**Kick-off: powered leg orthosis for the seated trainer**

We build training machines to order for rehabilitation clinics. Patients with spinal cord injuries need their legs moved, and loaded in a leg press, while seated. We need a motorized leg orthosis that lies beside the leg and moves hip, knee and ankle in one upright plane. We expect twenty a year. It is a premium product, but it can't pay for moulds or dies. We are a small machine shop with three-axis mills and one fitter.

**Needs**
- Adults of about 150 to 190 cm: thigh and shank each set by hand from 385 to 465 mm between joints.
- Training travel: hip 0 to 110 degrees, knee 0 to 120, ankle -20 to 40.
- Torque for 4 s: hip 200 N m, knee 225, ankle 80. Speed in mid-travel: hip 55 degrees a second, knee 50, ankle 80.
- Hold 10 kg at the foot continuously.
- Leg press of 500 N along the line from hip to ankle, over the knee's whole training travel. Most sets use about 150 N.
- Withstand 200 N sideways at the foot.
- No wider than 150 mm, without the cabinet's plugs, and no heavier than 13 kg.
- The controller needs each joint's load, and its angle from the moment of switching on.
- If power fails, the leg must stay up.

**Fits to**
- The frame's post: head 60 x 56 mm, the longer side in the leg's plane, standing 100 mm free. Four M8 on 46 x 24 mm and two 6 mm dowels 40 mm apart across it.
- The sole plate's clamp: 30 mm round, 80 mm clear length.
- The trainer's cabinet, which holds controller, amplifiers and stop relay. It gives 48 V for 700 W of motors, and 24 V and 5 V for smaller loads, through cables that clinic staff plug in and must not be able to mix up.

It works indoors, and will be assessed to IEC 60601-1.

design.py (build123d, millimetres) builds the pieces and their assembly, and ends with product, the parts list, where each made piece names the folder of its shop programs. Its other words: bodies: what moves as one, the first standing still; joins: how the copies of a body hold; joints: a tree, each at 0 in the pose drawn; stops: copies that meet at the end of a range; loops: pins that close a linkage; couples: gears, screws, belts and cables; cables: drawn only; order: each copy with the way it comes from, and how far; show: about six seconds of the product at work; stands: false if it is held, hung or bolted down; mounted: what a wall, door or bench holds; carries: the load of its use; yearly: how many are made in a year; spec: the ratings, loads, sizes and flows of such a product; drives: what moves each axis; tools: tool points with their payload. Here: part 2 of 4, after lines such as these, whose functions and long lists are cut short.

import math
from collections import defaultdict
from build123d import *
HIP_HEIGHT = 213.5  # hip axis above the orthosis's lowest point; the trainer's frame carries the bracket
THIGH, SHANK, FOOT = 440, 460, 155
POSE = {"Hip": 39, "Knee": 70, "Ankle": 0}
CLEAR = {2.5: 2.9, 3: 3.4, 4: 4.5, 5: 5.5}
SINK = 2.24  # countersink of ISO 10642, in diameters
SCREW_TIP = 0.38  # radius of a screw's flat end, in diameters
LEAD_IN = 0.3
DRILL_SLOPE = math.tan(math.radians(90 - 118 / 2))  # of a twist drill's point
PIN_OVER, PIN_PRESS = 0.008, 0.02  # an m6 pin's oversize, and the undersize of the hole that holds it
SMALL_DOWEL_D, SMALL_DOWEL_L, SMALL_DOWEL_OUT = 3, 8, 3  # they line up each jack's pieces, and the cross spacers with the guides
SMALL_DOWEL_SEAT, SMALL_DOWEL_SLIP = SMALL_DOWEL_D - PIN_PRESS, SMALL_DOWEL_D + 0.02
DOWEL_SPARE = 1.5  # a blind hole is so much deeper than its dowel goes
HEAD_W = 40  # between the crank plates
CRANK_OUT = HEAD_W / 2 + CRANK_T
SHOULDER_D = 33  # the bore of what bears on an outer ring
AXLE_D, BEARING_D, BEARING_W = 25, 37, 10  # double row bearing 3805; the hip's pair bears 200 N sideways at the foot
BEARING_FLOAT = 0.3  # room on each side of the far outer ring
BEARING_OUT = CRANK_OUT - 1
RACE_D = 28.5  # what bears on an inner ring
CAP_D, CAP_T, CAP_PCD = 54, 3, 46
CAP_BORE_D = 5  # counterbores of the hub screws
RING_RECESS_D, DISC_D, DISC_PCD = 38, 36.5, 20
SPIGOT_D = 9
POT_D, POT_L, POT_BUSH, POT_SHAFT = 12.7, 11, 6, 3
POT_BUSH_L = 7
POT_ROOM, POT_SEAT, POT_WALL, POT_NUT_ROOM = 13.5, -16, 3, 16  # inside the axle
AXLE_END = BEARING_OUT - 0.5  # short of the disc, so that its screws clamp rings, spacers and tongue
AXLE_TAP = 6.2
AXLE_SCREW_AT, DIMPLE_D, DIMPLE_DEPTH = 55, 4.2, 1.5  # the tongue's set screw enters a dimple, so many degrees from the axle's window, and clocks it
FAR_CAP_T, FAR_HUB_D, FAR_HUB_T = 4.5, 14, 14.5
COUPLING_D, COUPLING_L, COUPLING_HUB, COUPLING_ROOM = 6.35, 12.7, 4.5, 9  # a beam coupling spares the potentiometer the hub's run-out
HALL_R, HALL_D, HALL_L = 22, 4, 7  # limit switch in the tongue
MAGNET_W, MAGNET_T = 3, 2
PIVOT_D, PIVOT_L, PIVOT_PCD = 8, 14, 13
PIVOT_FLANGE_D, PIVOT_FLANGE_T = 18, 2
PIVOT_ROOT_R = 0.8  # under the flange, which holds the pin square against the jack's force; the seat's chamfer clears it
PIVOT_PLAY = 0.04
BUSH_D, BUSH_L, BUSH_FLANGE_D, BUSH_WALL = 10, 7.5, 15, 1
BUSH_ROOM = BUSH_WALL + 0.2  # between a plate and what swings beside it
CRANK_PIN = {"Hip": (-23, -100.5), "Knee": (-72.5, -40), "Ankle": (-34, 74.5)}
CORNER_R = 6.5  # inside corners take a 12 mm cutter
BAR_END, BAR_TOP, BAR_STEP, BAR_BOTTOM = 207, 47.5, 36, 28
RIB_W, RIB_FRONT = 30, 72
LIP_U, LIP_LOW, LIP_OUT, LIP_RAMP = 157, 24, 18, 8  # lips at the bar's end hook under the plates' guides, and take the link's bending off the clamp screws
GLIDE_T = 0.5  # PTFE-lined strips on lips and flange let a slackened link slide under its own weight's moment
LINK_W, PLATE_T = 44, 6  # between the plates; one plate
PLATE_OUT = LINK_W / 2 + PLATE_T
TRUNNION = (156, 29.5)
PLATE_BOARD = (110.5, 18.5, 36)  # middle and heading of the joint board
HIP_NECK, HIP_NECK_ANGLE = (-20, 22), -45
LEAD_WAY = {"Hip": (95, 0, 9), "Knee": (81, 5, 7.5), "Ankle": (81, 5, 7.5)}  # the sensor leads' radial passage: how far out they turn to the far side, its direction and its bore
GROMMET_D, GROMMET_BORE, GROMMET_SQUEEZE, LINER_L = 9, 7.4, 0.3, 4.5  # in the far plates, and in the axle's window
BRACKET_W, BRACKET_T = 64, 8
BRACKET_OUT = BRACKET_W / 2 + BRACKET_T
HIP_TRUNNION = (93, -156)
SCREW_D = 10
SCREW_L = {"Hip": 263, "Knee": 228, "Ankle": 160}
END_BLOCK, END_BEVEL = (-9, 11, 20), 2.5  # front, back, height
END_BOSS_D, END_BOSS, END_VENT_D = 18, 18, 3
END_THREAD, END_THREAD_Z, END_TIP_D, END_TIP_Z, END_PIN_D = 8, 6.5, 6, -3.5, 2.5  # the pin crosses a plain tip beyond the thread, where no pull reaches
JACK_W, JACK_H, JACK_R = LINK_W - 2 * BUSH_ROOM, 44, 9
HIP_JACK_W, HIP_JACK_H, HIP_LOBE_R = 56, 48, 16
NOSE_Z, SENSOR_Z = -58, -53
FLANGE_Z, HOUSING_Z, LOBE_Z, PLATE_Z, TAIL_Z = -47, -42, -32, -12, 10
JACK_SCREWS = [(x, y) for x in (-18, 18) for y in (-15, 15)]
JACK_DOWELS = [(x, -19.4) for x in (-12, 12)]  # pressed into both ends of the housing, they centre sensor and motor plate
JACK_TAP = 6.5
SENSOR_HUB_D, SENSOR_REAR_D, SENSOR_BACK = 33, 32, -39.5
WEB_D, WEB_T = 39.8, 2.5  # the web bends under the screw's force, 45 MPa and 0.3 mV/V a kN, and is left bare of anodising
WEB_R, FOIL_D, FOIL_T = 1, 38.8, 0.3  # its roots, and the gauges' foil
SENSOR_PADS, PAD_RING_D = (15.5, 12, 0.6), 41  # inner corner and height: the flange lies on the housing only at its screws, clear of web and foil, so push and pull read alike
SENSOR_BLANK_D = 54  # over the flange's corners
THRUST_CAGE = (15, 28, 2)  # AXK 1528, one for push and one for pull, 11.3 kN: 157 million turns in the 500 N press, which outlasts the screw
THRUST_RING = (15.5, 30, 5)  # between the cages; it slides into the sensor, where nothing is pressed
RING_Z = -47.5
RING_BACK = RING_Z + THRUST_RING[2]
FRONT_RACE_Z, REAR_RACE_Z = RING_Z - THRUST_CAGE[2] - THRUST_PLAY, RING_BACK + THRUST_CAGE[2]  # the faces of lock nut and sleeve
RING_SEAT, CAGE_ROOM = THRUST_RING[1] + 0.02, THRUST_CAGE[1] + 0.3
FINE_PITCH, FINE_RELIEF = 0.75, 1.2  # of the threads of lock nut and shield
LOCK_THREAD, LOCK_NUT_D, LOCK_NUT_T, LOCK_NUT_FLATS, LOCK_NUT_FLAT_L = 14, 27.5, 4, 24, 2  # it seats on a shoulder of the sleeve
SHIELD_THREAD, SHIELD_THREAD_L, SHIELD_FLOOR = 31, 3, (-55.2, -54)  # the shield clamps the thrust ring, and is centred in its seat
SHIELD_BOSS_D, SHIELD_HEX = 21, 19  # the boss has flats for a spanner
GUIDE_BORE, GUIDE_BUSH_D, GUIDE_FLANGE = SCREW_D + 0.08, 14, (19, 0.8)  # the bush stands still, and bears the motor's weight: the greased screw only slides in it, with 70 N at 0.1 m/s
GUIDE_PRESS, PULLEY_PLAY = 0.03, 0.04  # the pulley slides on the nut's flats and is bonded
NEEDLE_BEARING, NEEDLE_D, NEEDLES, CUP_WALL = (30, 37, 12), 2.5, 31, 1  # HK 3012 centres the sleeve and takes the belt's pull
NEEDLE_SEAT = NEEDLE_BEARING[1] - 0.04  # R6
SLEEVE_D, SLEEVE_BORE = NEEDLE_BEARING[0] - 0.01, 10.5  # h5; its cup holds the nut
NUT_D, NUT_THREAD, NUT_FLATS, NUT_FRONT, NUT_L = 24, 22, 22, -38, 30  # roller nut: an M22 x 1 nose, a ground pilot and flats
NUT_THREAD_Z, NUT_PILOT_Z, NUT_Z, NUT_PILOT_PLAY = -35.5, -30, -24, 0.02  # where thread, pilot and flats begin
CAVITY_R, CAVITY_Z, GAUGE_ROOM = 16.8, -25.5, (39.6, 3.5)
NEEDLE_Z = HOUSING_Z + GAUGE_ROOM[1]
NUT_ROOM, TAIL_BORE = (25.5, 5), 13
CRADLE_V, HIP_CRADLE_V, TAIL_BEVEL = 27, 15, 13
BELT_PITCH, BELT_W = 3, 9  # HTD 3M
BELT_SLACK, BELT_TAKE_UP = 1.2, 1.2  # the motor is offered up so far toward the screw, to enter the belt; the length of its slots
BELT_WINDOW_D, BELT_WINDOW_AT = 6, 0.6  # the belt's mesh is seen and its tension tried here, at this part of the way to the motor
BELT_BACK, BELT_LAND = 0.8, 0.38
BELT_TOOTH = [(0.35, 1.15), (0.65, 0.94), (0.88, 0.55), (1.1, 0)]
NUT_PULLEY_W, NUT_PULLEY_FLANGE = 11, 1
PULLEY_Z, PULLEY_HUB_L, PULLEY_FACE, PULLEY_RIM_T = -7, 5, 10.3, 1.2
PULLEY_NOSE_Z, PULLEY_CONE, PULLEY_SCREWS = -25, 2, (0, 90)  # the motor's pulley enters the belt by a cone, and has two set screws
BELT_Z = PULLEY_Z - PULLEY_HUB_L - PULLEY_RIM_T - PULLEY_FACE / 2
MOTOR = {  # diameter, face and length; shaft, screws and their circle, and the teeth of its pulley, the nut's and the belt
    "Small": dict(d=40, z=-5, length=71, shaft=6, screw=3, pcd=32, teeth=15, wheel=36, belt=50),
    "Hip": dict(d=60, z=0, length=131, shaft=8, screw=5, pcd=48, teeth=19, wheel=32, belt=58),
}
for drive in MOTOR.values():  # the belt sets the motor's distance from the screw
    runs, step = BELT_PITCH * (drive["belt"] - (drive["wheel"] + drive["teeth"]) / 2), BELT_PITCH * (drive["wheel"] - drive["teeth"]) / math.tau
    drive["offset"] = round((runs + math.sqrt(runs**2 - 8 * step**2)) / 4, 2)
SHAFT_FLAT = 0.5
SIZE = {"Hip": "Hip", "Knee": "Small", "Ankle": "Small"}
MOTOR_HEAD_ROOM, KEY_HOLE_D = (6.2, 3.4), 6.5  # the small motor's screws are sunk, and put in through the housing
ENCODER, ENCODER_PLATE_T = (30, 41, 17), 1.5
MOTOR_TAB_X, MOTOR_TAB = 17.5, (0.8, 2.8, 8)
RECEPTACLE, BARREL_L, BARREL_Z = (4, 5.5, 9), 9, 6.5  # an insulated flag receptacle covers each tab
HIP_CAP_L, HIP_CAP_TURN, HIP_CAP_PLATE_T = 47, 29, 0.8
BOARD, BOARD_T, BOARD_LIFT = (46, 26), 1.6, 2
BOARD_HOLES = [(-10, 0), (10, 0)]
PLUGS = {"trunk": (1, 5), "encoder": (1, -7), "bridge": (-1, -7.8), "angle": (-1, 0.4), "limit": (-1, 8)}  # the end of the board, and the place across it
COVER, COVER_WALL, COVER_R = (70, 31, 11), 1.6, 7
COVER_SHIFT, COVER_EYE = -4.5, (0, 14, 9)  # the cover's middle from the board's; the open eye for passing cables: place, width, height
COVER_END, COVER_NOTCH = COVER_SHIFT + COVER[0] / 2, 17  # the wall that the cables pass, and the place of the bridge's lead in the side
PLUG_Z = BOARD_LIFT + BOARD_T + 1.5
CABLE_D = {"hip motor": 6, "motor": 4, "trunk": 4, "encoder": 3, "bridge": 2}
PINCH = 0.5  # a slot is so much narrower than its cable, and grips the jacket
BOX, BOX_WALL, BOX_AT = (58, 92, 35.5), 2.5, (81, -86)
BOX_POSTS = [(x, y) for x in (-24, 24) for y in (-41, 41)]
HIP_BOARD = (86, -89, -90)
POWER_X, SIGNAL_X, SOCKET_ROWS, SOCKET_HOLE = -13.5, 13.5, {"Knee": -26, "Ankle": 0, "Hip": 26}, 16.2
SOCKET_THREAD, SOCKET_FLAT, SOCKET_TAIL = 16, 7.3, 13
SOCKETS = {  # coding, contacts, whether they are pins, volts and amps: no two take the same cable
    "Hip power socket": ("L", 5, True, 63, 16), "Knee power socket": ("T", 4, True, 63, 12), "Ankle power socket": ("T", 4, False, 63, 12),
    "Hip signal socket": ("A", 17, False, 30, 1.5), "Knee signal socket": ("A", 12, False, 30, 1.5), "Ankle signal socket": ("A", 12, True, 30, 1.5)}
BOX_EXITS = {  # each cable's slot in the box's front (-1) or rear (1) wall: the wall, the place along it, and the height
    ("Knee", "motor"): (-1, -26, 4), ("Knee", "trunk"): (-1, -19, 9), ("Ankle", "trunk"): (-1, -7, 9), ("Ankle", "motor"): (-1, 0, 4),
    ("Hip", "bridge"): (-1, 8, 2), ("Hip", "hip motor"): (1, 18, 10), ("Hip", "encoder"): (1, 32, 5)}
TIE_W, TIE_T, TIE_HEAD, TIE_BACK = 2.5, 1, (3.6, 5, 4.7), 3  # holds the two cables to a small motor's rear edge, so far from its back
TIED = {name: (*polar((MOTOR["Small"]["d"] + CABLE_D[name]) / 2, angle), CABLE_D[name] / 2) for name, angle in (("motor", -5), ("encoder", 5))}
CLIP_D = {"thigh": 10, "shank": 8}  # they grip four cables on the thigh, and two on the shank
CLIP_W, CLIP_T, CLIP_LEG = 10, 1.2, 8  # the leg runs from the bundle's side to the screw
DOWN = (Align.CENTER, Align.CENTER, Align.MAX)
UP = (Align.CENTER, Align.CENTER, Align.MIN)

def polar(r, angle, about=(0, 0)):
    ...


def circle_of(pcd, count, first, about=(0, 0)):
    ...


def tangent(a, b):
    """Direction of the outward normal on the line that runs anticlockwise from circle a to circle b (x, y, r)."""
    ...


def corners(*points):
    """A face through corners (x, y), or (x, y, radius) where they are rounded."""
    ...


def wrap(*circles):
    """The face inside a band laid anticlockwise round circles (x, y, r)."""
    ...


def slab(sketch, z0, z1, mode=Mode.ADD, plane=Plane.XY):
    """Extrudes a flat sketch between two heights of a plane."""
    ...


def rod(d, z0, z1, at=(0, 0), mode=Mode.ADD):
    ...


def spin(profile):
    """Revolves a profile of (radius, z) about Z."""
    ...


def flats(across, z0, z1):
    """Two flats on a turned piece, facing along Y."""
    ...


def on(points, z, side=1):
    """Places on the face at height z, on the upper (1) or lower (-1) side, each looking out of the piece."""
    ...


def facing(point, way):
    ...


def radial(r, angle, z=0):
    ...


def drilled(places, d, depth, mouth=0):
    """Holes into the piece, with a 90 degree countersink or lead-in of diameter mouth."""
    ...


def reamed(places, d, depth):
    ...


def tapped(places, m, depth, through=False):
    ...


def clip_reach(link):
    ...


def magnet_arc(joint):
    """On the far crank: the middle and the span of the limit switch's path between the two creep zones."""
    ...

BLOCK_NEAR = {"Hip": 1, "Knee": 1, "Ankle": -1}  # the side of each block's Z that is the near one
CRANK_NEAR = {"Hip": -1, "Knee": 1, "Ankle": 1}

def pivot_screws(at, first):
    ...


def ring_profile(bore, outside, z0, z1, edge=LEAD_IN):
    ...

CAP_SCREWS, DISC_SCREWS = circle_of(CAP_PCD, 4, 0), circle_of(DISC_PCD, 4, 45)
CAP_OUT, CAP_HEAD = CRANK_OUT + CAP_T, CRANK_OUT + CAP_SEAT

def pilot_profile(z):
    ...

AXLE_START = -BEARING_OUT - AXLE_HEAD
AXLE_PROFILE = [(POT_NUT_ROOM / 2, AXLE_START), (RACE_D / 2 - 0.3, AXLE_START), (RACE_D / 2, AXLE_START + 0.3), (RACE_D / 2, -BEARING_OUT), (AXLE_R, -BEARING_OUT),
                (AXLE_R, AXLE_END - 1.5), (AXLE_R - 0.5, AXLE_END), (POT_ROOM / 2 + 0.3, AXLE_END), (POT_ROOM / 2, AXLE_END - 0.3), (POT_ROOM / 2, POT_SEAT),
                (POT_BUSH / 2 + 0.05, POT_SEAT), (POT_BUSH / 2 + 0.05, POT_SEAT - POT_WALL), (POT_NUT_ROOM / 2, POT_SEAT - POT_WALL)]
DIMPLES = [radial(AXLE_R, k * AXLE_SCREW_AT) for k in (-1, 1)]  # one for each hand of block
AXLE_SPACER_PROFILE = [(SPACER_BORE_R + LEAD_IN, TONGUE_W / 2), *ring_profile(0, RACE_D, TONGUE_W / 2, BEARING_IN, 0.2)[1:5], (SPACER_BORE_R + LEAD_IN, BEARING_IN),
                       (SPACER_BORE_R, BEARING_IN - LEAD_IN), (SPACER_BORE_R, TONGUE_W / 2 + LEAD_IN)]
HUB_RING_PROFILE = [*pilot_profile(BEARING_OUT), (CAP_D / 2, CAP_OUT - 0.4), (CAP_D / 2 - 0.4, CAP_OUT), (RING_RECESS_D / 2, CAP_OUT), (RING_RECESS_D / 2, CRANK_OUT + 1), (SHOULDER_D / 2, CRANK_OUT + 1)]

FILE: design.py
AXLE_DISC_PROFILE = [(SPIGOT_D / 2 + LEAD_IN, BEARING_OUT), (RACE_D / 2, BEARING_OUT), (RACE_D / 2, CAP_HEAD), (DISC_D / 2, CAP_HEAD), (DISC_D / 2, CAP_OUT - 0.3), (DISC_D / 2 - 0.3, CAP_OUT),
                     (SPIGOT_D / 2, CAP_OUT), (SPIGOT_D / 2, BEARING_OUT + LEAD_IN)]
DISC_SPIGOT_PROFILE = [(0, BEARING_OUT - 4), (POT_ROOM / 2 - 0.52, BEARING_OUT - 4), (POT_ROOM / 2 - 0.02, BEARING_OUT - 3.5), (POT_ROOM / 2 - 0.02, BEARING_OUT), (SPIGOT_D / 2 + 0.015, BEARING_OUT),
                       (SPIGOT_D / 2 + 0.015, CAP_OUT - 0.8), (SPIGOT_D / 2 - 0.3, CAP_OUT - 0.3), (0, CAP_OUT - 0.3)]
FAR_CAP_OUT, FAR_HUB_OUT = CRANK_OUT + FAR_CAP_T, CRANK_OUT + FAR_HUB_T
FAR_HUB_SCREW, COUPLING_SCREW = FAR_HUB_OUT - COUPLING_HUB / 2, AXLE_START - COUPLING_HUB / 2
COUPLING_SEAT, CAP_RECESS = COUPLING_D + 0.05, 0.8 - AXLE_START
COUPLING_CONE = (COUPLING_ROOM - COUPLING_SEAT) / 2 * DRILL_SLOPE
HUB_CAP_PROFILE = [*pilot_profile(BEARING_OUT + BEARING_FLOAT), (CAP_D / 2, FAR_CAP_OUT - 0.4), (CAP_D / 2 - 0.4, FAR_CAP_OUT), (FAR_HUB_D / 2, FAR_CAP_OUT), (FAR_HUB_D / 2, FAR_HUB_OUT - 0.3), (FAR_HUB_D / 2 - 0.3, FAR_HUB_OUT),
                   (COUPLING_SEAT / 2, FAR_HUB_OUT), (COUPLING_SEAT / 2, FAR_HUB_OUT - COUPLING_HUB), (COUPLING_ROOM / 2, FAR_HUB_OUT - COUPLING_HUB - COUPLING_CONE), (COUPLING_ROOM / 2, CAP_RECESS), (SHOULDER_D / 2, CAP_RECESS)]
PIVOT_PIN_PROFILE = [(0, -PIVOT_L), ((PIVOT_D - PIVOT_PLAY) / 2 - 0.3, -PIVOT_L), ((PIVOT_D - PIVOT_PLAY) / 2, 0.8 - PIVOT_L), ((PIVOT_D - PIVOT_PLAY) / 2, 0, PIVOT_ROOT_R), (PIVOT_FLANGE_D / 2, 0),
                     (PIVOT_FLANGE_D / 2, PIVOT_FLANGE_T), (0, PIVOT_FLANGE_T)]


def hub_screw_holes(points, top):
    drilled(on(points, top), CLEAR[2.5], top)
    drilled(on(points, top), CAP_BORE_D, top - CAP_HEAD)


def make_axle():
    with BuildPart() as axle:
        spin(AXLE_PROFILE)
        tapped(on(DISC_SCREWS, AXLE_END), 2.5, AXLE_TAP)
        drilled([radial(AXLE_D / 2, 0)], GROMMET_D, AXLE_D / 2)
        drilled(DIMPLES, DIMPLE_D, DIMPLE_DEPTH)
        with Locations(*[at * Pos(0, 0, -DIMPLE_DEPTH) for at in DIMPLES]):
            Cone(0, DIMPLE_D / 2, DIMPLE_D / 2 * DRILL_SLOPE, align=DOWN, mode=Mode.SUBTRACT)
    return axle.part


def make_axle_spacer():
    with BuildPart() as spacer:
        spin(AXLE_SPACER_PROFILE)
    return spacer.part


def make_hub_ring():
    with BuildPart() as ring:
        spin(HUB_RING_PROFILE)
        hub_screw_holes(CAP_SCREWS, CAP_OUT)
    return ring.part


def make_axle_disc():
    with BuildPart() as disc:
        spin(AXLE_DISC_PROFILE)
        hub_screw_holes(DISC_SCREWS, CAP_OUT)
    return disc.part


def make_disc_spigot():
    with BuildPart() as spigot:
        spin(DISC_SPIGOT_PROFILE)
    return spigot.part


def make_hub_cap():
    """Closes the far bearing and turns the potentiometer by its coupling."""
    with BuildPart() as cap:
        spin(HUB_CAP_PROFILE)
        hub_screw_holes(CAP_SCREWS, FAR_CAP_OUT)
        tapped([radial(FAR_HUB_D / 2, 45, FAR_HUB_SCREW)], 3, FAR_HUB_D / 2, through=True)
    return cap.part


def make_pivot_pin():
    with BuildPart() as pin:
        spin(PIVOT_PIN_PROFILE)
        drilled(on(pivot_screws((0, 0), 0), PIVOT_FLANGE_T), CLEAR[2.5], PIVOT_FLANGE_T)
    return pin.part


# ================================================================ jacks
END_W = HEAD_W - 2 * BUSH_ROOM
HIP_PLATE_W = BRACKET_W - 2 * BUSH_ROOM


def bush_seats(width):
    reamed([radial(width / 2, 0)], BUSH_D, width)
    reamed([radial(width / 2, 180)], BUSH_D, LEAD_IN)


def make_end_block():
    front, back, height = END_BLOCK
    with BuildPart() as block:
        with Locations((0, 0, front)):
            Box(END_W, height, back - front, align=UP)
        chamfer(block.edges().filter_by(Axis.Z), END_BEVEL)
        rod(END_BOSS_D, back, END_BOSS)
        bush_seats(END_W)
        tapped(on([(0, 0)], END_BOSS), END_THREAD, END_BOSS - 2, through=True)
        drilled(on([(0, 0)], -front, -1), END_VENT_D, -front - 2)
        drilled([radial(height / 2, 90)], END_PIN_D, height)
    return block.part


def jack_outline(width, height, offset, lobe_r):
    """Round the screw, and on round the motor's axis."""
    x, y = width / 2 - JACK_R, height / 2 - JACK_R
    if lobe_r < width / 2:
        return wrap((-x, -y, JACK_R), (x, -y, JACK_R), (x, y, JACK_R), (0, offset, lobe_r), (-x, y, JACK_R))
    return wrap((-x, -y, JACK_R), (x, -y, JACK_R), (0, offset, lobe_r))


def pitch_r(teeth):
    return teeth * BELT_PITCH / (2 * math.pi)


def motor_screws(size):
    motor = MOTOR[size]
    return [polar(motor["pcd"] / 2, a, (0, motor["offset"])) for a in (0, 90, 180)]


def pulley_rim_d(size):
    return round(2 * pitch_r(MOTOR[size]["teeth"]) + 3)


def belt_room(size):
    return wrap((0, 0, round(pitch_r(MOTOR[size]["wheel"]) + 1.5, 1)), (0, MOTOR[size]["offset"], pulley_rim_d(size) / 2 + 1.3))


def pulley_hole_d(size):
    return pulley_rim_d(size) + 2 * BELT_SLACK + 0.6


def belt_window(size, width):
    return facing((width / 2, BELT_WINDOW_AT * MOTOR[size]["offset"], BELT_Z), (1, 0, 0))


def pad_reliefs(width, height):
    """Two shallow lanes across the housing's face and a ring round the web, which leave a pad at each corner."""
    x, y, _ = SENSOR_PADS
    with BuildSketch() as along:
        RectangleRounded(2 * x, height + 3 * CORNER_R, CORNER_R)
    with BuildSketch() as across:
        RectangleRounded(width + 3 * CORNER_R, 2 * y, CORNER_R)
    with BuildSketch() as ring:
        Circle(PAD_RING_D / 2)
    return along.sketch, across.sketch, ring.sketch


def jack_housing(size, width, height, lobe_r):
    offset = MOTOR[size]["offset"]
    with BuildPart() as housing:
        slab(jack_outline(width, height, offset, lobe_r), LOBE_Z, PLATE_Z)
        with BuildSketch(Plane.XY.offset(HOUSING_Z)):
            RectangleRounded(width, height, JACK_R)
        extrude(amount=LOBE_Z - HOUSING_Z)
        rod(2 * CAVITY_R, HOUSING_Z, PLATE_Z, mode=Mode.SUBTRACT)
        slab(belt_room(size), CAVITY_Z, PLATE_Z, Mode.SUBTRACT)
        rod(GAUGE_ROOM[0], HOUSING_Z, NEEDLE_Z, mode=Mode.SUBTRACT)
        reamed(on([(0, 0)], -NEEDLE_Z, -1), NEEDLE_SEAT, NEEDLE_BEARING[2])
        with Locations((0, -height / 2, HOUSING_Z)):  # the bridge's lead is potted in this notch with silicone
            Box(GAUGE_ROOM[1], height, GAUGE_ROOM[1], align=UP, mode=Mode.SUBTRACT)
        for lane in pad_reliefs(width, height):
            slab(lane, HOUSING_Z, HOUSING_Z + SENSOR_PADS[2], Mode.SUBTRACT)
        drilled([belt_window(size, width)], BELT_WINDOW_D, width)
        drilled(on(JACK_SCREWS, PLATE_Z), CLEAR[3], PLATE_Z - HOUSING_Z)
        reamed(on(JACK_DOWELS, PLATE_Z) + on(JACK_DOWELS, -HOUSING_Z - SENSOR_PADS[2], -1), SMALL_DOWEL_SEAT, PLATE_Z - LOBE_Z)
        if size == "Small":
            drilled(on(motor_screws(size), PLATE_Z), KEY_HOLE_D, PLATE_Z - LOBE_Z)
    return housing.part


def make_jack_housing():
    return jack_housing("Small", JACK_W, JACK_H, JACK_W / 2)


def make_hip_jack_housing():
    return jack_housing("Hip", HIP_JACK_W, HIP_JACK_H, HIP_LOBE_R)


def take_up_slots(size, d):
    """The motor slides in these to tighten the belt."""
    with BuildSketch() as slots:
        with Locations(*motor_screws(size)):
            SlotCenterToCenter(BELT_TAKE_UP, d, rotation=90)
    return slots.sketch


def motor_plate(size, width, cradle):
    """Carries the motor and swings on the trunnion pins."""
    motor = MOTOR[size]
    outline = jack_outline(width, JACK_H, motor["offset"], width / 2)
    with BuildPart() as plate:
        slab(outline, PLATE_Z, motor["z"])
        with BuildSketch(Plane.XY.offset(motor["z"])):
            add(outline)
            with Locations((0, cradle + width)):
                Rectangle(2 * width, 2 * width, mode=Mode.SUBTRACT)
            with Locations((0, motor["offset"])):
                Circle(motor["d"] / 2 + BELT_SLACK, mode=Mode.SUBTRACT)
        extrude(amount=TAIL_Z - motor["z"])
        bevel = corners((-JACK_H / 2 - 1, TAIL_Z - TAIL_BEVEL - 1), (TAIL_BEVEL + 1 - JACK_H / 2, TAIL_Z + 1), (-JACK_H / 2 - 1, TAIL_Z + 1))
        slab(bevel, -width, width, Mode.SUBTRACT, Plane.YZ)
        rod(TAIL_BORE, PLATE_Z, TAIL_Z, mode=Mode.SUBTRACT)
        rod(NUT_ROOM[0], PLATE_Z, PLATE_Z + NUT_ROOM[1], mode=Mode.SUBTRACT)
        rod(pulley_hole_d(size), PLATE_Z, motor["z"], (0, motor["offset"]), Mode.SUBTRACT)
        slab(take_up_slots(size, CLEAR[motor["screw"]]), PLATE_Z, motor["z"], Mode.SUBTRACT)
        if size == "Small":
            slab(take_up_slots(size, MOTOR_HEAD_ROOM[0]), PLATE_Z, PLATE_Z + MOTOR_HEAD_ROOM[1], Mode.SUBTRACT)
        tapped(on(JACK_SCREWS, -PLATE_Z, -1), 3, JACK_TAP)
        reamed(on(JACK_DOWELS, -PLATE_Z, -1), SMALL_DOWEL_SLIP, SMALL_DOWEL_OUT + DOWEL_SPARE)
        bush_seats(width)
    return plate.part


def make_motor_plate():
    return motor_plate("Small", JACK_W, CRADLE_V)


def make_hip_motor_plate():
    return motor_plate("Hip", HIP_PLATE_W, HIP_CRADLE_V)


SHIELD_RELIEF = (SENSOR_Z + SHIELD_THREAD_L, SENSOR_Z + SHIELD_THREAD_L + FINE_RELIEF)  # run-out of the M31 x 0.75 thread
SENSOR_PROFILE = [(SHIELD_THREAD / 2, SENSOR_Z), (SENSOR_HUB_D / 2 - 0.3, SENSOR_Z), (SENSOR_HUB_D / 2, SENSOR_Z + 0.3), (SENSOR_HUB_D / 2, FLANGE_Z), (SENSOR_BLANK_D / 2, FLANGE_Z), (SENSOR_BLANK_D / 2, HOUSING_Z),
                  (SENSOR_REAR_D / 2, HOUSING_Z, WEB_R), (SENSOR_REAR_D / 2, SENSOR_BACK - 0.3), (SENSOR_REAR_D / 2 - 0.3, SENSOR_BACK), (CAGE_ROOM / 2 + 0.3, SENSOR_BACK), (CAGE_ROOM / 2, SENSOR_BACK - 0.3), (CAGE_ROOM / 2, RING_BACK),
                  (RING_SEAT / 2, RING_BACK), (RING_SEAT / 2, SHIELD_RELIEF[1]), (SHIELD_THREAD / 2 + 0.1, SHIELD_RELIEF[1]), (SHIELD_THREAD / 2 + 0.1, SHIELD_RELIEF[0]), (SHIELD_THREAD / 2, SHIELD_RELIEF[0])]


def make_force_sensor():
    """The hub holds the thrust ring and hangs in the flange by a web, which carries the gauges beside the four screws."""
    with BuildPart() as sensor:
        spin(SENSOR_PROFILE)
        with BuildSketch(Plane.XY.offset(SENSOR_Z)):
            RectangleRounded(JACK_W, JACK_H, JACK_R)
        extrude(amount=SENSOR_BACK - SENSOR_Z, mode=Mode.INTERSECT)
        floor = HOUSING_Z - WEB_T
        groove = corners((SENSOR_HUB_D / 2, FLANGE_Z), (WEB_D / 2, FLANGE_Z), (WEB_D / 2, floor, WEB_R), (SENSOR_HUB_D / 2, floor, WEB_R))
        revolve(Plane.XZ * groove, Axis.Z, mode=Mode.SUBTRACT)
        drilled(on(JACK_SCREWS, HOUSING_Z), CLEAR[3], HOUSING_Z - FLANGE_Z)
        reamed(on(JACK_DOWELS, HOUSING_Z), SMALL_DOWEL_SLIP, SMALL_DOWEL_OUT + 1)
    return sensor.part


JOURNAL_R, RACE_R = (THRUST_CAGE[0] - 0.05) / 2, LOCK_NUT_D / 2
LOCK_Z, LOCK_ROOT_R, PILOT_R = FRONT_RACE_Z - LOCK_NUT_T, LOCK_THREAD / 2 - 0.5, (NUT_D + NUT_PILOT_PLAY) / 2
SLEEVE_RELIEF = (FRONT_RACE_Z - FINE_RELIEF, FRONT_RACE_Z)  # run-out of the M14 x 0.75 thread
CUP_THREAD, CUP_CORE_R = (NUT_THREAD_Z - 1, NUT_PILOT_Z - 0.5), NUT_THREAD / 2 - 0.5  # the M22 x 1 thread runs out above the cup's floor, on which the nut seats
SLEEVE_PROFILE = [(SLEEVE_BORE / 2, LOCK_Z), (LOCK_ROOT_R, LOCK_Z), (LOCK_THREAD / 2, LOCK_Z + 0.5), (LOCK_THREAD / 2, SLEEVE_RELIEF[0]), (LOCK_ROOT_R, SLEEVE_RELIEF[0]), (LOCK_ROOT_R, FRONT_RACE_Z), (JOURNAL_R, FRONT_RACE_Z),
                  (JOURNAL_R, REAR_RACE_Z, 0.4), (RACE_R, REAR_RACE_Z), (RACE_R, SENSOR_BACK + 0.5), (SLEEVE_D / 2 - 0.4, SENSOR_BACK + 0.5), (SLEEVE_D / 2, SENSOR_BACK + 0.9), (SLEEVE_D / 2, NUT_Z - 1), (SLEEVE_D / 2 - 0.4, NUT_Z),
                  (PILOT_R + LEAD_IN, NUT_Z), (PILOT_R, NUT_Z - LEAD_IN), (PILOT_R, CUP_THREAD[1]), (NUT_THREAD / 2, CUP_THREAD[1]), (NUT_THREAD / 2, CUP_THREAD[0]), (CUP_CORE_R, CUP_THREAD[0]),
                  (CUP_CORE_R, NUT_FRONT, 0.6), (SLEEVE_BORE / 2, NUT_FRONT)]
THRUST_RING_PROFILE = ring_profile(*THRUST_RING[:2], RING_Z, RING_BACK, 0.25)
LOCK_NUT_PROFILE = ring_profile(LOCK_THREAD, LOCK_NUT_D, LOCK_Z, FRONT_RACE_Z, 0.2)

BOSS_Z, SHIELD_R = NOSE_Z + GUIDE_FLANGE[1], THRUST_RING[1] / 2
SHIELD_PROFILE = [(GUIDE_BUSH_D / 2 + LEAD_IN, BOSS_Z), (SHIELD_BOSS_D / 2, BOSS_Z), (SHIELD_BOSS_D / 2, SHIELD_FLOOR[0]), (SHIELD_R - 0.4, SHIELD_FLOOR[0]), (SHIELD_R, SHIELD_FLOOR[0] + 0.4), (SHIELD_R, SENSOR_Z),
                  (SHIELD_THREAD / 2, SENSOR_Z), (SHIELD_THREAD / 2, SHIELD_RELIEF[0]), (SHIELD_R, SHIELD_RELIEF[0] + 0.5), (SHIELD_R, RING_Z - 0.2), (SHIELD_R - 0.2, RING_Z), (CAGE_ROOM / 2, RING_Z),
                  (CAGE_ROOM / 2, SHIELD_FLOOR[1]), (GUIDE_BUSH_D / 2, SHIELD_FLOOR[1]), (GUIDE_BUSH_D / 2, BOSS_Z + LEAD_IN)]
GUIDE_BUSH_PROFILE = [(GUIDE_BORE / 2 + LEAD_IN, NOSE_Z), (GUIDE_FLANGE[0] / 2, NOSE_Z), (GUIDE_FLANGE[0] / 2, BOSS_Z), ((GUIDE_BUSH_D + GUIDE_PRESS) / 2, BOSS_Z), ((GUIDE_BUSH_D + GUIDE_PRESS) / 2, SHIELD_FLOOR[1] - 0.4),
                      (GUIDE_BUSH_D / 2 - 0.2, SHIELD_FLOOR[1]), (GUIDE_BORE / 2 + LEAD_IN, SHIELD_FLOOR[1]), (GUIDE_BORE / 2, SHIELD_FLOOR[1] - LEAD_IN), (GUIDE_BORE / 2, NOSE_Z + LEAD_IN)]


def make_nut_sleeve():
    """Its cup is the race of the radial needles, and the cup's floor that of the rear cage."""
    with BuildPart() as sleeve:
        spin(SLEEVE_PROFILE)
    return sleeve.part


def make_thrust_ring():
    with BuildPart() as ring:
        spin(THRUST_RING_PROFILE)
    return ring.part


def make_lock_nut():
    """Its rear face is the race of the front cage; it is tightened against the roller nut's flats."""
    with BuildPart() as nut:
        spin(LOCK_NUT_PROFILE)
        flats(LOCK_NUT_FLATS, LOCK_Z, LOCK_Z + LOCK_NUT_FLAT_L)
    return nut.part


def make_bearing_shield():
    with BuildPart() as shield:
        spin(SHIELD_PROFILE)
        with BuildSketch(Plane.XY.offset(BOSS_Z)):
            Circle(SHIELD_BOSS_D)
            RegularPolygon(SHIELD_HEX / 2, 6, major_radius=False, mode=Mode.SUBTRACT)
        extrude(amount=SHIELD_FLOOR[0] - BOSS_Z, mode=Mode.SUBTRACT)
    return shield.part


def make_guide_bush():
    with BuildPart() as bush:
        spin(GUIDE_BUSH_PROFILE)
    return bush.part


# ================================================================ boards and their housings, all
def make_joint_board():
    with BuildPart() as board:
        with BuildSketch():
            Rectangle(*BOARD)
            with Locations(*BOARD_HOLES):
                Circle(3.2 / 2, mode=Mode.SUBTRACT)
        extrude(amount=BOARD_T)
    return board.part


def cable_slot(at, way, cable, z):
    """Grips a cable that lies at height z, in a wall that stands on z = 0."""
    half, height = (CABLE_D[cable] - PINCH) / 2, z + CABLE_D[cable] / 2 + PINCH
    outline = corners((-half - 1, -1), (half + 1, -1), (half, 0.5), (half, height, half - 0.1), (-half, height, half - 0.1), (-half, 0.5))
    slab(outline, -3, 3, Mode.SUBTRACT, Plane(origin=(*at, 0), x_dir=(-way[1], way[0], 0), z_dir=(*way, 0)))


def board_cover(joint):
    length, width, height = COVER
    across = -BLOCK_NEAR[joint]
    with BuildPart() as cover:
        with BuildSketch():
            with Locations((COVER_SHIFT, 0)):
                RectangleRounded(length, width, COVER_R)
        extrude(amount=height)
        fillet(cover.edges().group_by(Axis.Z)[-1], 1.5)
        with BuildSketch():
            with Locations((COVER_SHIFT, 0)):
                RectangleRounded(length - 2 * COVER_WALL, width - 2 * COVER_WALL, COVER_R - COVER_WALL)
        extrude(amount=height - COVER_WALL, mode=Mode.SUBTRACT)
        for at in BOARD_HOLES:
            rod(6.6, BOARD_LIFT + BOARD_T, height - 1, at)
        drilled(on(BOARD_HOLES, height), CLEAR[3], height)
        if joint == "Knee":  # the ankle's cables pass over it, pressed in through a slit
            x, eye_w, eye_h = COVER_EYE
            with BuildSketch(Plane.YZ.offset(x - 3)):
                with Locations((0, height + eye_h / 2 - 1)):
                    RectangleRounded(eye_w + 4, eye_h + 2, 2)
                    RectangleRounded(eye_w, eye_h - 2, 2.5, mode=Mode.SUBTRACT)
                    Rectangle(CABLE_D["trunk"] - PINCH, eye_h, align=(Align.CENTER, Align.MIN), mode=Mode.SUBTRACT)
            extrude(amount=6)
        for cable in ("trunk", "encoder"):
            cable_slot((COVER_END, PLUGS[cable][1]), (1, 0), cable, PLUG_Z)
        cable_slot((COVER_NOTCH, across * width / 2), (0, across), "bridge", PLUG_Z)
    return cover.part


def make_knee_board_cover():
    return board_cover("Knee")


def make_ankle_board_cover():
    return board_cover("Ankle")


def socket_place(name):
    return POWER_X if "power" in name else SIGNAL_X, SOCKET_ROWS[name.split()[0]]


def flatted(d, flat):
    with BuildSketch() as sketch:
        Circle(d / 2)
        with Locations((0, flat + d / 2)):
            Rectangle(d, d, mode=Mode.SUBTRACT)
    return sketch.sketch


def make_socket_box():
    """X forward to back, Y down the bracket; the six cables to the cabinet plug into its lid. Its sockets come out inward with their leads."""
    length, width, height = BOX
    with BuildPart() as box:
        with BuildSketch():
            RectangleRounded(length, width, 5)
        extrude(amount=height)
        with BuildSketch():
            RectangleRounded(length - 2 * BOX_WALL, width - 2 * BOX_WALL, 5 - BOX_WALL)
        extrude(amount=height - BOX_WALL, mode=Mode.SUBTRACT)
        for at in BOX_POSTS:
            rod(7.5, 0, height, at)
        drilled(on(BOX_POSTS, height), CLEAR[3], height)
        with BuildSketch(Plane.XY.offset(height)):
            with Locations(*[socket_place(name) for name in SOCKETS]):
                add(flatted(SOCKET_HOLE, SOCKET_FLAT + 0.1))
        extrude(amount=-BOX_WALL, mode=Mode.SUBTRACT)
        for (_, cable), (wall, y, z) in BOX_EXITS.items():
            cable_slot((wall * length / 2, y), (wall, 0), cable, z)
    return box.part


# ================================================================ bought parts
def hex_socket(across, top, depth):
    with BuildSketch() as hexagon:
        RegularPolygon(across / 2, 6, major_radius=False)
    slab(hexagon.sketch, top - depth, top, Mode.SUBTRACT)


def shank(m, length):
    return [(0, -length), (SCREW_TIP * m, -length), (m / 2, (0.5 - SCREW_TIP) * m - length)]


def cap_screw(m, length):
    """ISO 4762"""
    head, key = {3: (5.5, 2.5), 5: (8.5, 4)}[m]
    with BuildPart() as screw:
        spin([*shank(m, length), (m / 2, 0), (head / 2, 0), (head / 2, 0.9 * m), (head / 2 - 0.08 * m, m), (0, m)])
        hex_socket(key, m, 0.55 * m)
    return screw.part


def flat_screw(m, length):
    """ISO 10642"""
    with BuildPart() as screw:
        spin([*shank(m, length), (m / 2, (1 - SINK) * m / 2), (SINK * m / 2, 0), (0, 0)])
        hex_socket({3: 2, 4: 2.5, 5: 3}[m], 0, 0.44 * m)
    return screw.part


def button_screw(m, length):
    """ISO 7380"""
    head, key = {2.5: (4.7, 1.5), 3: (5.7, 2), 4: (7.6, 2.5)}[m]
    with BuildPart() as screw:
        spin([*shank(m, length), (m / 2, 0), (head / 2, 0), (head / 2, 0.1 * m), (0.4 * head, 0.36 * m), (0.24 * head, 0.55 * m), (0, 0.55 * m)])
        hex_socket(key, 0.55 * m, 0.35 * m)
    return screw.part


def set_screw(m, length):
    """ISO 4026"""
    with BuildPart() as screw:
        spin([*shank(m, length), (m / 2, 0), (0, 0)])
        hex_socket(m / 2, 0, 0.39 * length)
    return screw.part


def dowel(d, length):
    """ISO 8734"""
    with BuildPart() as pin:
        spin(ring_profile(0, d + PIN_OVER, 0, length, d / 10))
    return pin.part


def make_spring_pin():
    """ISO 8752"""
    with BuildPart() as pin:
        spin(ring_profile(END_PIN_D - 1, END_PIN_D, -END_BLOCK[2], 0, 0.25))
        with Locations((0, -END_PIN_D / 2, 0)):
            Box(0.3, END_PIN_D, END_BLOCK[2], align=DOWN, mode=Mode.SUBTRACT)
    return pin.part


def plain_ring(bore, outside, width, edge=0):
    with BuildPart() as ring:
        rod(outside, 0, width)
        if bore:
            rod(bore, 0, width, mode=Mode.SUBTRACT)
        if edge:
            chamfer(ring.edges().filter_by(GeomType.CIRCLE), edge)
    return ring.part


def make_thrust_cage():
    # its needles are left out
    return plain_ring(*THRUST_CAGE, 0.4)


def make_needle_cup():
    bore, outside, width = NEEDLE_BEARING
    with BuildPart() as cup:
        rod(outside, 0, width)
        fillet(cup.edges().filter_by(GeomType.CIRCLE), 0.8 * CUP_WALL)
        rod(outside - 2 * CUP_WALL, CUP_WALL, width - CUP_WALL, mode=Mode.SUBTRACT)
        rod(bore + 0.4 * NEEDLE_D, 0, width, mode=Mode.SUBTRACT)
    return cup.part


def make_needles():
    bore, _, width = NEEDLE_BEARING
    with BuildPart() as needles:
        spin(ring_profile(bore + 0.6 * NEEDLE_D, bore + 1.5 * NEEDLE_D, CUP_WALL + 0.1, width - CUP_WALL - 0.1, 0.1))  # the cage
        with Locations((0, 0, width / 2)), PolarLocations((bore + NEEDLE_D) / 2, NEEDLES):
            Cylinder(NEEDLE_D / 2 - 0.01, width - 2 * CUP_WALL - 1.6)
    return needles.part


def make_pivot_bush():
    with BuildPart() as bush:
        end = BUSH_WALL - BUSH_L
        spin([(PIVOT_D / 2, end), (BUSH_D / 2 - 0.2, end), (BUSH_D / 2, end + 0.6), (BUSH_D / 2, 0), (BUSH_FLANGE_D / 2, 0), (BUSH_FLANGE_D / 2, BUSH_WALL), (PIVOT_D / 2, BUSH_WALL, 0.9)])
    return bush.part


def make_glide_strip():
    with BuildPart() as strip:
        Box(BAR_END - LIP_U, GLIDE_T, LIP_OUT - RIB_W / 2, align=UP)
    return strip.part


def magnet_strip(joint):
    """As it lies in its groove, about X."""
    span = magnet_arc(joint)[1]
    with BuildPart() as strip:
        with BuildSketch(Plane.XZ.rotated((0, 0, -span / 2))):
            with Locations((HALL_R, MAGNET_T / 2)):
                Rectangle(MAGNET_W, MAGNET_T)
        revolve(axis=Axis.Z, revolution_arc=span)
    return strip.part


def roller_screw(joint):
    """From the crank pin; the end is turned to M8, and its tip is drilled for the pin."""
    # the thread is left out
    with BuildPart() as screw:
        r, tip, end = SCREW_D / 2, END_TIP_D / 2, SCREW_L[joint]
        spin([(0, END_TIP_Z), (tip - 0.3, END_TIP_Z), (tip, END_TIP_Z + 0.3), (tip, END_THREAD_Z), (END_THREAD / 2, END_THREAD_Z + 1), (END_THREAD / 2, END_BOSS), (r, END_BOSS), (r, end - 0.5), (r - 0.5, end), (0, end)])
        drilled([radial(r, 90)], END_PIN_D, SCREW_D)
    return screw.part


def make_roller_nut():
    with BuildPart() as nut:
        bore, tip, r, back = SCREW_D / 2 + 0.05, NUT_THREAD / 2 - 0.75, NUT_D / 2, NUT_FRONT + NUT_L
        spin([(bore, NUT_FRONT), (tip - 0.5, NUT_FRONT), (tip, NUT_FRONT + 0.5), (tip, NUT_THREAD_Z - 0.75), (NUT_THREAD / 2, NUT_THREAD_Z), (NUT_THREAD / 2, NUT_PILOT_Z),
              (r - LEAD_IN, NUT_PILOT_Z), (r, NUT_PILOT_Z + LEAD_IN), (r, back - 0.5), (r - 0.5, back), (bore, back)])
        flats(NUT_FLATS, NUT_Z, back)
    return nut.part


def toothed(teeth):
    """Section of an HTD 3M pulley, with a groove on X."""
    r = pitch_r(teeth) - BELT_LAND
    groove = corners((r + 0.3, -1.1), (r + 0.3, 1.1), (r - 1.28, 0.9, 0.85), (r - 1.28, -0.9, 0.85))
    with BuildSketch() as sketch:
        Circle(r)
        with PolarLocations(0, teeth):
            add(groove, mode=Mode.SUBTRACT)
    return sketch.sketch


def nut_pulley(size):
    r, back = pitch_r(MOTOR[size]["wheel"]), NUT_Z + NUT_PULLEY_W
    with BuildPart() as pulley:
        rod(round(2 * r + 2, 1), NUT_Z, NUT_Z + NUT_PULLEY_FLANGE)
        slab(toothed(MOTOR[size]["wheel"]), NUT_Z + NUT_PULLEY_FLANGE, back)
        revolve(Plane.XZ * corners((r, back - 1.2), (r, back), (r - 1.2, back)), Axis.Z, mode=Mode.SUBTRACT)  # lead-in for the belt
        with BuildSketch(Plane.XY.offset(NUT_Z)):
            Circle((NUT_D + PULLEY_PLAY) / 2)
            Rectangle(2 * NUT_D, NUT_FLATS + PULLEY_PLAY, mode=Mode.INTERSECT)
        extrude(amount=NUT_PULLEY_W, mode=Mode.SUBTRACT)
    return pulley.part


def pulley_screws(size, out):
    return [radial(MOTOR[size]["shaft"] / 2 + out, a, PULLEY_Z - PULLEY_HUB_L / 2) for a in PULLEY_SCREWS]


def motor_pulley(size):
    shaft, hub_end, r = MOTOR[size]["shaft"], PULLEY_Z - PULLEY_HUB_L, pitch_r(MOTOR[size]["teeth"])
    with BuildPart() as pulley:
        rod(shaft + 6, hub_end, PULLEY_Z)
        rod(pulley_rim_d(size), hub_end - PULLEY_RIM_T, hub_end)
        slab(toothed(MOTOR[size]["teeth"]), PULLEY_NOSE_Z, hub_end - PULLEY_RIM_T)
        revolve(Plane.XZ * corners((r, PULLEY_NOSE_Z + PULLEY_CONE), (r - 1.5 * PULLEY_CONE, PULLEY_NOSE_Z), (r, PULLEY_NOSE_Z)), Axis.Z, mode=Mode.SUBTRACT)
        rod(shaft, PULLEY_NOSE_Z, PULLEY_Z, mode=Mode.SUBTRACT)
        tapped(pulley_screws(size, 3), 3, shaft / 2 + 3, through=True)
    return pulley.part


def belt_teeth(size):
    """For each tooth: the pulley that it lies on (0 the nut's, 1 the motor's, None in a run), its place and its outward direction."""
    offset, r0, r1 = MOTOR[size]["offset"], pitch_r(MOTOR[size]["wheel"]), pitch_r(MOTOR[size]["teeth"])
    lean = tangent((0, 0, r0), (0, offset, r1))
    run = offset * math.cos(math.radians(lean))
    arcs = [r0 * math.radians(180 + 2 * lean), r1 * math.radians(180 - 2 * lean)]
    count, teeth = MOTOR[size]["belt"], []
    for k in range(count):
        s = (k + 0.5) * (2 * run + sum(arcs)) / count
        if s < run:
            teeth.append((None, polar(s, lean + 90, polar(r0, lean)), lean))
        elif (s := s - run) < arcs[1]:
            teeth.append((1, polar(r1, a := lean + math.degrees(s / r1), (0, offset)), a))
        elif (s := s - arcs[1]) < run:
            teeth.append((None, polar(s, 270 - lean, polar(r1, 180 - lean, (0, offset))), 180 - lean))
        else:
            teeth.append((0, polar(r0, a := 180 - lean + math.degrees((s - run) / r0)), a))
    return teeth


def belt(size):
    band = lambda h: wrap((0, 0, pitch_r(MOTOR[size]["wheel"]) + h), (0, MOTOR[size]["offset"], pitch_r(MOTOR[size]["teeth"]) + h))
    half = [(-BELT_LAND - depth, u) for u, depth in BELT_TOOTH]
    tooth = corners(*half, (0, 1.1), (0, -1.1), *[(x, -y) for x, y in half[::-1]])
    with BuildPart() as loop:
        with BuildSketch(Plane.XY.offset(BELT_Z - BELT_W / 2)):
            add(band(BELT_BACK))
            add(band(-BELT_LAND), mode=Mode.SUBTRACT)
            with Locations(*[Location(at, angle) for _, at, angle in belt_teeth(size)]):
                add(tooth)
        extrude(amount=BELT_W)
    return loop.part


def motor_back(size):
    return MOTOR[size]["z"] + MOTOR[size]["length"]


def motor_case(size):
    motor = MOTOR[size]
    with BuildPart() as case:
        rod(motor["d"], motor["z"], motor_back(size))
        chamfer(case.edges().filter_by(GeomType.CIRCLE), 0.5)
        rod(motor["shaft"] + 9, motor["z"] - 1.5, motor["z"])
        rod(motor["shaft"] + 0.1, PLATE_Z, motor_back(size), mode=Mode.SUBTRACT)
        tapped(on(circle_of(motor["pcd"], 4, 0), -motor["z"], -1), motor["screw"], 2 * motor["screw"] + 1, through=True)
    return case.part


def hip_motor_rear(start, end):
    """The cap over brake and encoder, or the plate under it; the terminal box is in the square corner."""
    r = MOTOR["Hip"]["d"] / 2
    with BuildPart() as rear:
        with BuildSketch(Plane.XY.offset(motor_back("Hip") + start)):
            Circle(r)
            add(corners((0, 0), polar(r, 90 + HIP_CAP_TURN), (*polar(r * math.sqrt(2), 45 + HIP_CAP_TURN), 4), polar(r, HIP_CAP_TURN)))
        extrude(amount=end - start)
    return rear.part


def motor_shaft(size):
    d = MOTOR[size]["shaft"]
    with BuildPart() as shaft:
        spin(ring_profile(0, d, NUT_Z, motor_back(size) - 1, 0.4))
        with Locations((d - SHAFT_FLAT, 0, PULLEY_Z)):
            Box(d, d, PULLEY_Z - NUT_Z, align=DOWN, mode=Mode.SUBTRACT)
    return shaft.part


def make_motor_end_plate():
    """Carries the encoder and the motor's two terminals."""
    back = motor_back("Small")
    with BuildPart() as plate:
        rod(MOTOR["Small"]["d"] - 1, back, back + ENCODER_PLATE_T)
        with Locations(*[(k * MOTOR_TAB_X, 0, back + ENCODER_PLATE_T) for k in (-1, 1)]):
            Box(*MOTOR_TAB, align=UP)
    return plate.part


def make_flag_receptacle():
    """Pushed on a motor's tab; the core comes in from -Y."""
    with BuildPart() as flag:
        Box(*RECEPTACLE, align=UP)
        with Locations(facing((0, 0, BARREL_Z), (0, -1, 0))):
            Cylinder(RECEPTACLE[0] / 2 - 0.2, BARREL_L, align=UP)
        Box(MOTOR_TAB[0] - 0.04, *MOTOR_TAB[1:], align=UP, mode=Mode.SUBTRACT)
    return flag.part


def make_motor_encoder():
    width, length, height = ENCODER
    base = motor_back("Small") + ENCODER_PLATE_T
    with BuildPart() as encoder:
        slab(corners((-width / 2, -width / 2, 12), (width / 2, -width / 2, 12), (width / 2, length - width / 2, 1), (-width / 2, length - width / 2, 1)), base, base + height)
    return encoder.part


def make_gauge_bridge():
    with BuildPart() as foil:
        rod(FOIL_D, HOUSING_Z, HOUSING_Z + FOIL_T)
        rod(SENSOR_REAR_D + 2 * WEB_R + 0.1, HOUSING_Z, HOUSING_Z + FOIL_T, mode=Mode.SUBTRACT)
    return foil.part


def make_potentiometer():
    with BuildPart() as pot:
        rod(POT_D, POT_SEAT, POT_SEAT + POT_L)
        rod(POT_BUSH, POT_SEAT - POT_BUSH_L, POT_SEAT)
        for at in circle_of(5, 3, 180):
            rod(1, POT_SEAT + POT_L, POT_SEAT + POT_L + 3, at)
        rod(POT_SHAFT + 0.06, POT_SEAT - POT_BUSH_L, POT_SEAT + 5, mode=Mode.SUBTRACT)
    return pot.part


def make_potentiometer_shaft():
    with BuildPart() as shaft:
        spin(ring_profile(0, POT_SHAFT - 0.02, AXLE_START - COUPLING_HUB, POT_SEAT + 4.9))
    return shaft.part


def make_beam_coupling():
    # the helical cut is left out
    with BuildPart() as coupling:
        spin(ring_profile(POT_SHAFT, COUPLING_D, AXLE_START - COUPLING_L, AXLE_START))
        tapped([radial(COUPLING_D / 2, 0, COUPLING_SCREW)], 2, COUPLING_D / 2, through=True)
    return coupling.part


def hex_nut(thread, across, height):
    with BuildPart() as nut:
        with BuildSketch():
            RegularPolygon(across / 2, 6, major_radius=False)
            Circle(thread / 2, mode=Mode.SUBTRACT)
        extrude(amount=height)
    return nut.part


def panel_socket(name):
    """M12 connector to IEC 61076-2, fitted from the rear by an M16 x 1.5 thread with a flat; its leads are potted in."""
    coding, count, male, _, _ = SOCKETS[name]
    spots = {4: circle_of(5, 4, 45), 5: circle_of(5.4, 5, 90), 12: circle_of(6.3, 9, 90) + circle_of(2.4, 3, 90), 17: circle_of(6.5, 11, 90) + circle_of(3.2, 5, 90) + [(0, 0)]}[count]
    contact, r = 0.7 if coding == "A" else 1.5, SOCKET_THREAD / 2
    mouth = [(r, 7), (6, 7), (6, 16), (4.3, 16), (4.3, 7), (0, 7)] if male else [(r, 10), (6, 10), (6, 1), (4.2, 1), (4.2, 9.5), (0, 9.5)]
    with BuildPart() as socket:
        spin([(0, -SOCKET_TAIL), (7, -SOCKET_TAIL), (7, -3), (10, -3), (10, 0), (r, 0), *mouth])
        with Locations((0, SOCKET_FLAT + 1, 0)):
            Box(2 * r, 2, 10, align=UP, mode=Mode.SUBTRACT)
        with Locations(*[(*at, 7 if male else 9.5) for at in spots]):
            Cylinder(contact / 2, 7, align=UP if male else DOWN, mode=Mode.ADD if male else Mode.SUBTRACT)
        turn = {"A": 90, "T": 0, "L": 126}[coding]
        with Locations(Location((*polar(4.2, turn), 7 if male else 9.5), (0, 0, turn))):  # the coding's key or keyway
            Box(0.7, 0.9, 8, align=UP if male else DOWN, mode=Mode.ADD if male else Mode.SUBTRACT)
    return socket.part


def make_grommet():
    with BuildPart() as grommet:
        r, bore = (GROMMET_D + GROMMET_SQUEEZE) / 2, GROMMET_BORE / 2
        spin([(bore, -PLATE_T), (r - 0.3, -PLATE_T), (r, 0.6 - PLATE_T), (r, 0), (r + 0.85, 0), (r + 0.85, 1), (bore, 1, 0.7)])
    return grommet.part


def cable_clip(link):
    """The cables run along X, the screw stands at -Y."""
    r, reach = CLIP_D[link] / 2 + CLIP_T, clip_reach(link)
    with BuildPart() as clip:
        with BuildSketch(Plane.YZ):
            Polygon((0, 0), (0, 2 * CLIP_T), (-reach - CLIP_W / 2, 2 * CLIP_T), (-reach - CLIP_W / 2, 0), align=None)
            with Locations((0, r)):
                Circle(r)
                Circle(CLIP_D[link] / 2, mode=Mode.SUBTRACT)
        extrude(amount=CLIP_W / 2, both=True)
        drilled(on([(0, -reach)], 2 * CLIP_T), 4.4, 2 * CLIP_T)
    return clip.part


def make_cable_tie():
    """Round a small motor and the two cables at its +X."""
    r = MOTOR["Small"]["d"] / 2
    band = lambda t: wrap(*[(x, y, size + t) for x, y, size in ((0, 0, r), *TIED.values())])
    with BuildPart() as tie:
        slab(band(TIE_T) - band(0), -TIE_W / 2, TIE_W / 2)
        with Locations(Location(polar(r + TIE_HEAD[0] / 2, -55), -55)):
            Box(*TIE_HEAD)
    return tie.part


# ================================================================ where the links lie
def link_frame(origin, angle, near):
    """X along angle in the leg's plane; Z toward the near side if near is 1."""
    x, z = polar(1, angle)
    return Plane(origin=(origin[0], 0, origin[1]), x_dir=(x, 0, z), z_dir=(0, -near, 0)).location


def point(frame, x=0, y=0, z=0):
    return [round(c, 4) for c in (frame * Pos(x, y, z)).position]


def way(frame, x=0, y=0, z=1):
    return [round(c, 6) for c in ((frame * Pos(x, y, z)).position - frame.position).normalized()]


JOINTS = ("Hip", "Knee", "Ankle")
THIGH_ANGLE = 180 - POSE["Hip"]
SHANK_ANGLE = THIGH_ANGLE + POSE["Knee"]
AXIS = {"Hip": (0, HIP_HEIGHT)}
AXIS["Knee"] = polar(THIGH, THIGH_ANGLE, AXIS["Hip"])
AXIS["Ankle"] = polar(SHANK, SHANK_ANGLE, AXIS["Knee"])
NECK_ANGLE = {"Hip": HIP_NECK_ANGLE, "Knee": THIGH_ANGLE + 180, "Ankle": SHANK_ANGLE + 180}
LINK_ANGLE = {"Hip": THIGH_ANGLE, "Knee": SHANK_ANGLE, "Ankle": SHANK_ANGLE + POSE["Ankle"]}
BRACKET = link_frame(AXIS["Hip"], 0, 1)
BLOCK = {j: link_frame(AXIS[j], NECK_ANGLE[j], BLOCK_NEAR[j]) for j in JOINTS}
CRANK = {j: link_frame(AXIS[j], LINK_ANGLE[j], CRANK_NEAR[j]) for j in JOINTS}
HUB = {j: link_frame(AXIS[j], NECK_ANGLE[j], 1) * Rot(0, 0, BLOCK_NEAR[j] * LEAD_WAY[j][1]) for j in JOINTS}  # X along the leads' passage
PIN_AT = {j: point(CRANK[j], *CRANK_PIN[j]) for j in JOINTS}
TRUNNION_AT = {j: point(BRACKET, *HIP_TRUNNION) if j == "Hip" else point(BLOCK[j], *TRUNNION) for j in JOINTS}
JACK_FAR = {"Hip": 1, "Knee": -1, "Ankle": 1}  # the side of each jack's X that is the far one
JACK = {j: Plane(origin=TRUNNION_AT[j], x_dir=(0, JACK_FAR[j], 0), z_dir=Vector(TRUNNION_AT[j]) - Vector(PIN_AT[j])).location for j in JOINTS}
ROD = {j: JACK[j] * Pos(0, 0, -math.dist(PIN_AT[j], TRUNNION_AT[j])) for j in JOINTS}
MOTOR_AT = {j: JACK[j] * Pos(0, MOTOR[SIZE[j]]["offset"]) for j in JOINTS}


def face(frame, at, z, side, turn=0):
    """A place on a link's upper (1) or lower (-1) face, looking outward."""
    return frame * Pos(*at, side * z) * Rot(0, 0, turn) * Rot(0 if side > 0 else 180, 0, 0)


BOARD_AT = {j: face(BRACKET, HIP_BOARD[:2], BRACKET_OUT, -1, HIP_BOARD[2]) if j == "Hip" else face(BLOCK[j], PLATE_BOARD[:2], PLATE_OUT, -BLOCK_NEAR[j], PLATE_BOARD[2]) for j in JOINTS}
BOX_FRAME = face(BRACKET, BOX_AT, BRACKET_OUT, -1)

# ================================================================ copies, in the order of assembly
places, bodies, joins, named = defaultdict(list), defaultdict(list), [], {}
bodies["bracket"] = []


def copy(piece, body, at, role=None):
    places[piece].append(at)
    name = f"{piece}-{len(places[piece])}"
    bodies[body].append(name)
    if role:
        named[role] = name
    return name


def put(names, direction=None, travel=40):
    names = [names] if isinstance(names, str) else list(names)
    return {"put": names, "from": direction, "travel": travel} if direction else {"put": names}


def fasten(piece, body, spots, travel=25):
    """Screws, washers or pins that all come in along their own Z."""
    return put([copy(piece, body, at) for at in spots], way(spots[0]), travel)


def pressed(piece, body, spots, into, travel=20, how="press"):
    step = fasten(piece, body, spots, travel)
    joins.extend([name, into, how] for name in step["put"])
    return step


def group(name, steps):
    return {"group": name, "steps": steps}


def bushes(body, frame, width, into):
    return [pressed("Pivot bush", body, [frame * radial(width / 2, a)], into) for a in (0, 180)]


def pivot_pins(body, frame, at, first, z):
    steps = []
    for side in (1, -1):
        pin = face(frame, at, z, side, first)
        steps += [fasten("Pivot pin", body, [pin]), fasten("Screw M2.5x6", body, [pin * p for p in on(pivot_screws((0, 0), 0), PIVOT_FLANGE_T)])]
    return steps


def dowels(piece, length, body, frame, points, z, into):
    """Pressed in from both sides, to end half a millimetre short of the height z."""
    return [pressed(piece, body, [face(frame, p, z - length - 0.5, side) for p in points], into) for side in (1, -1)]
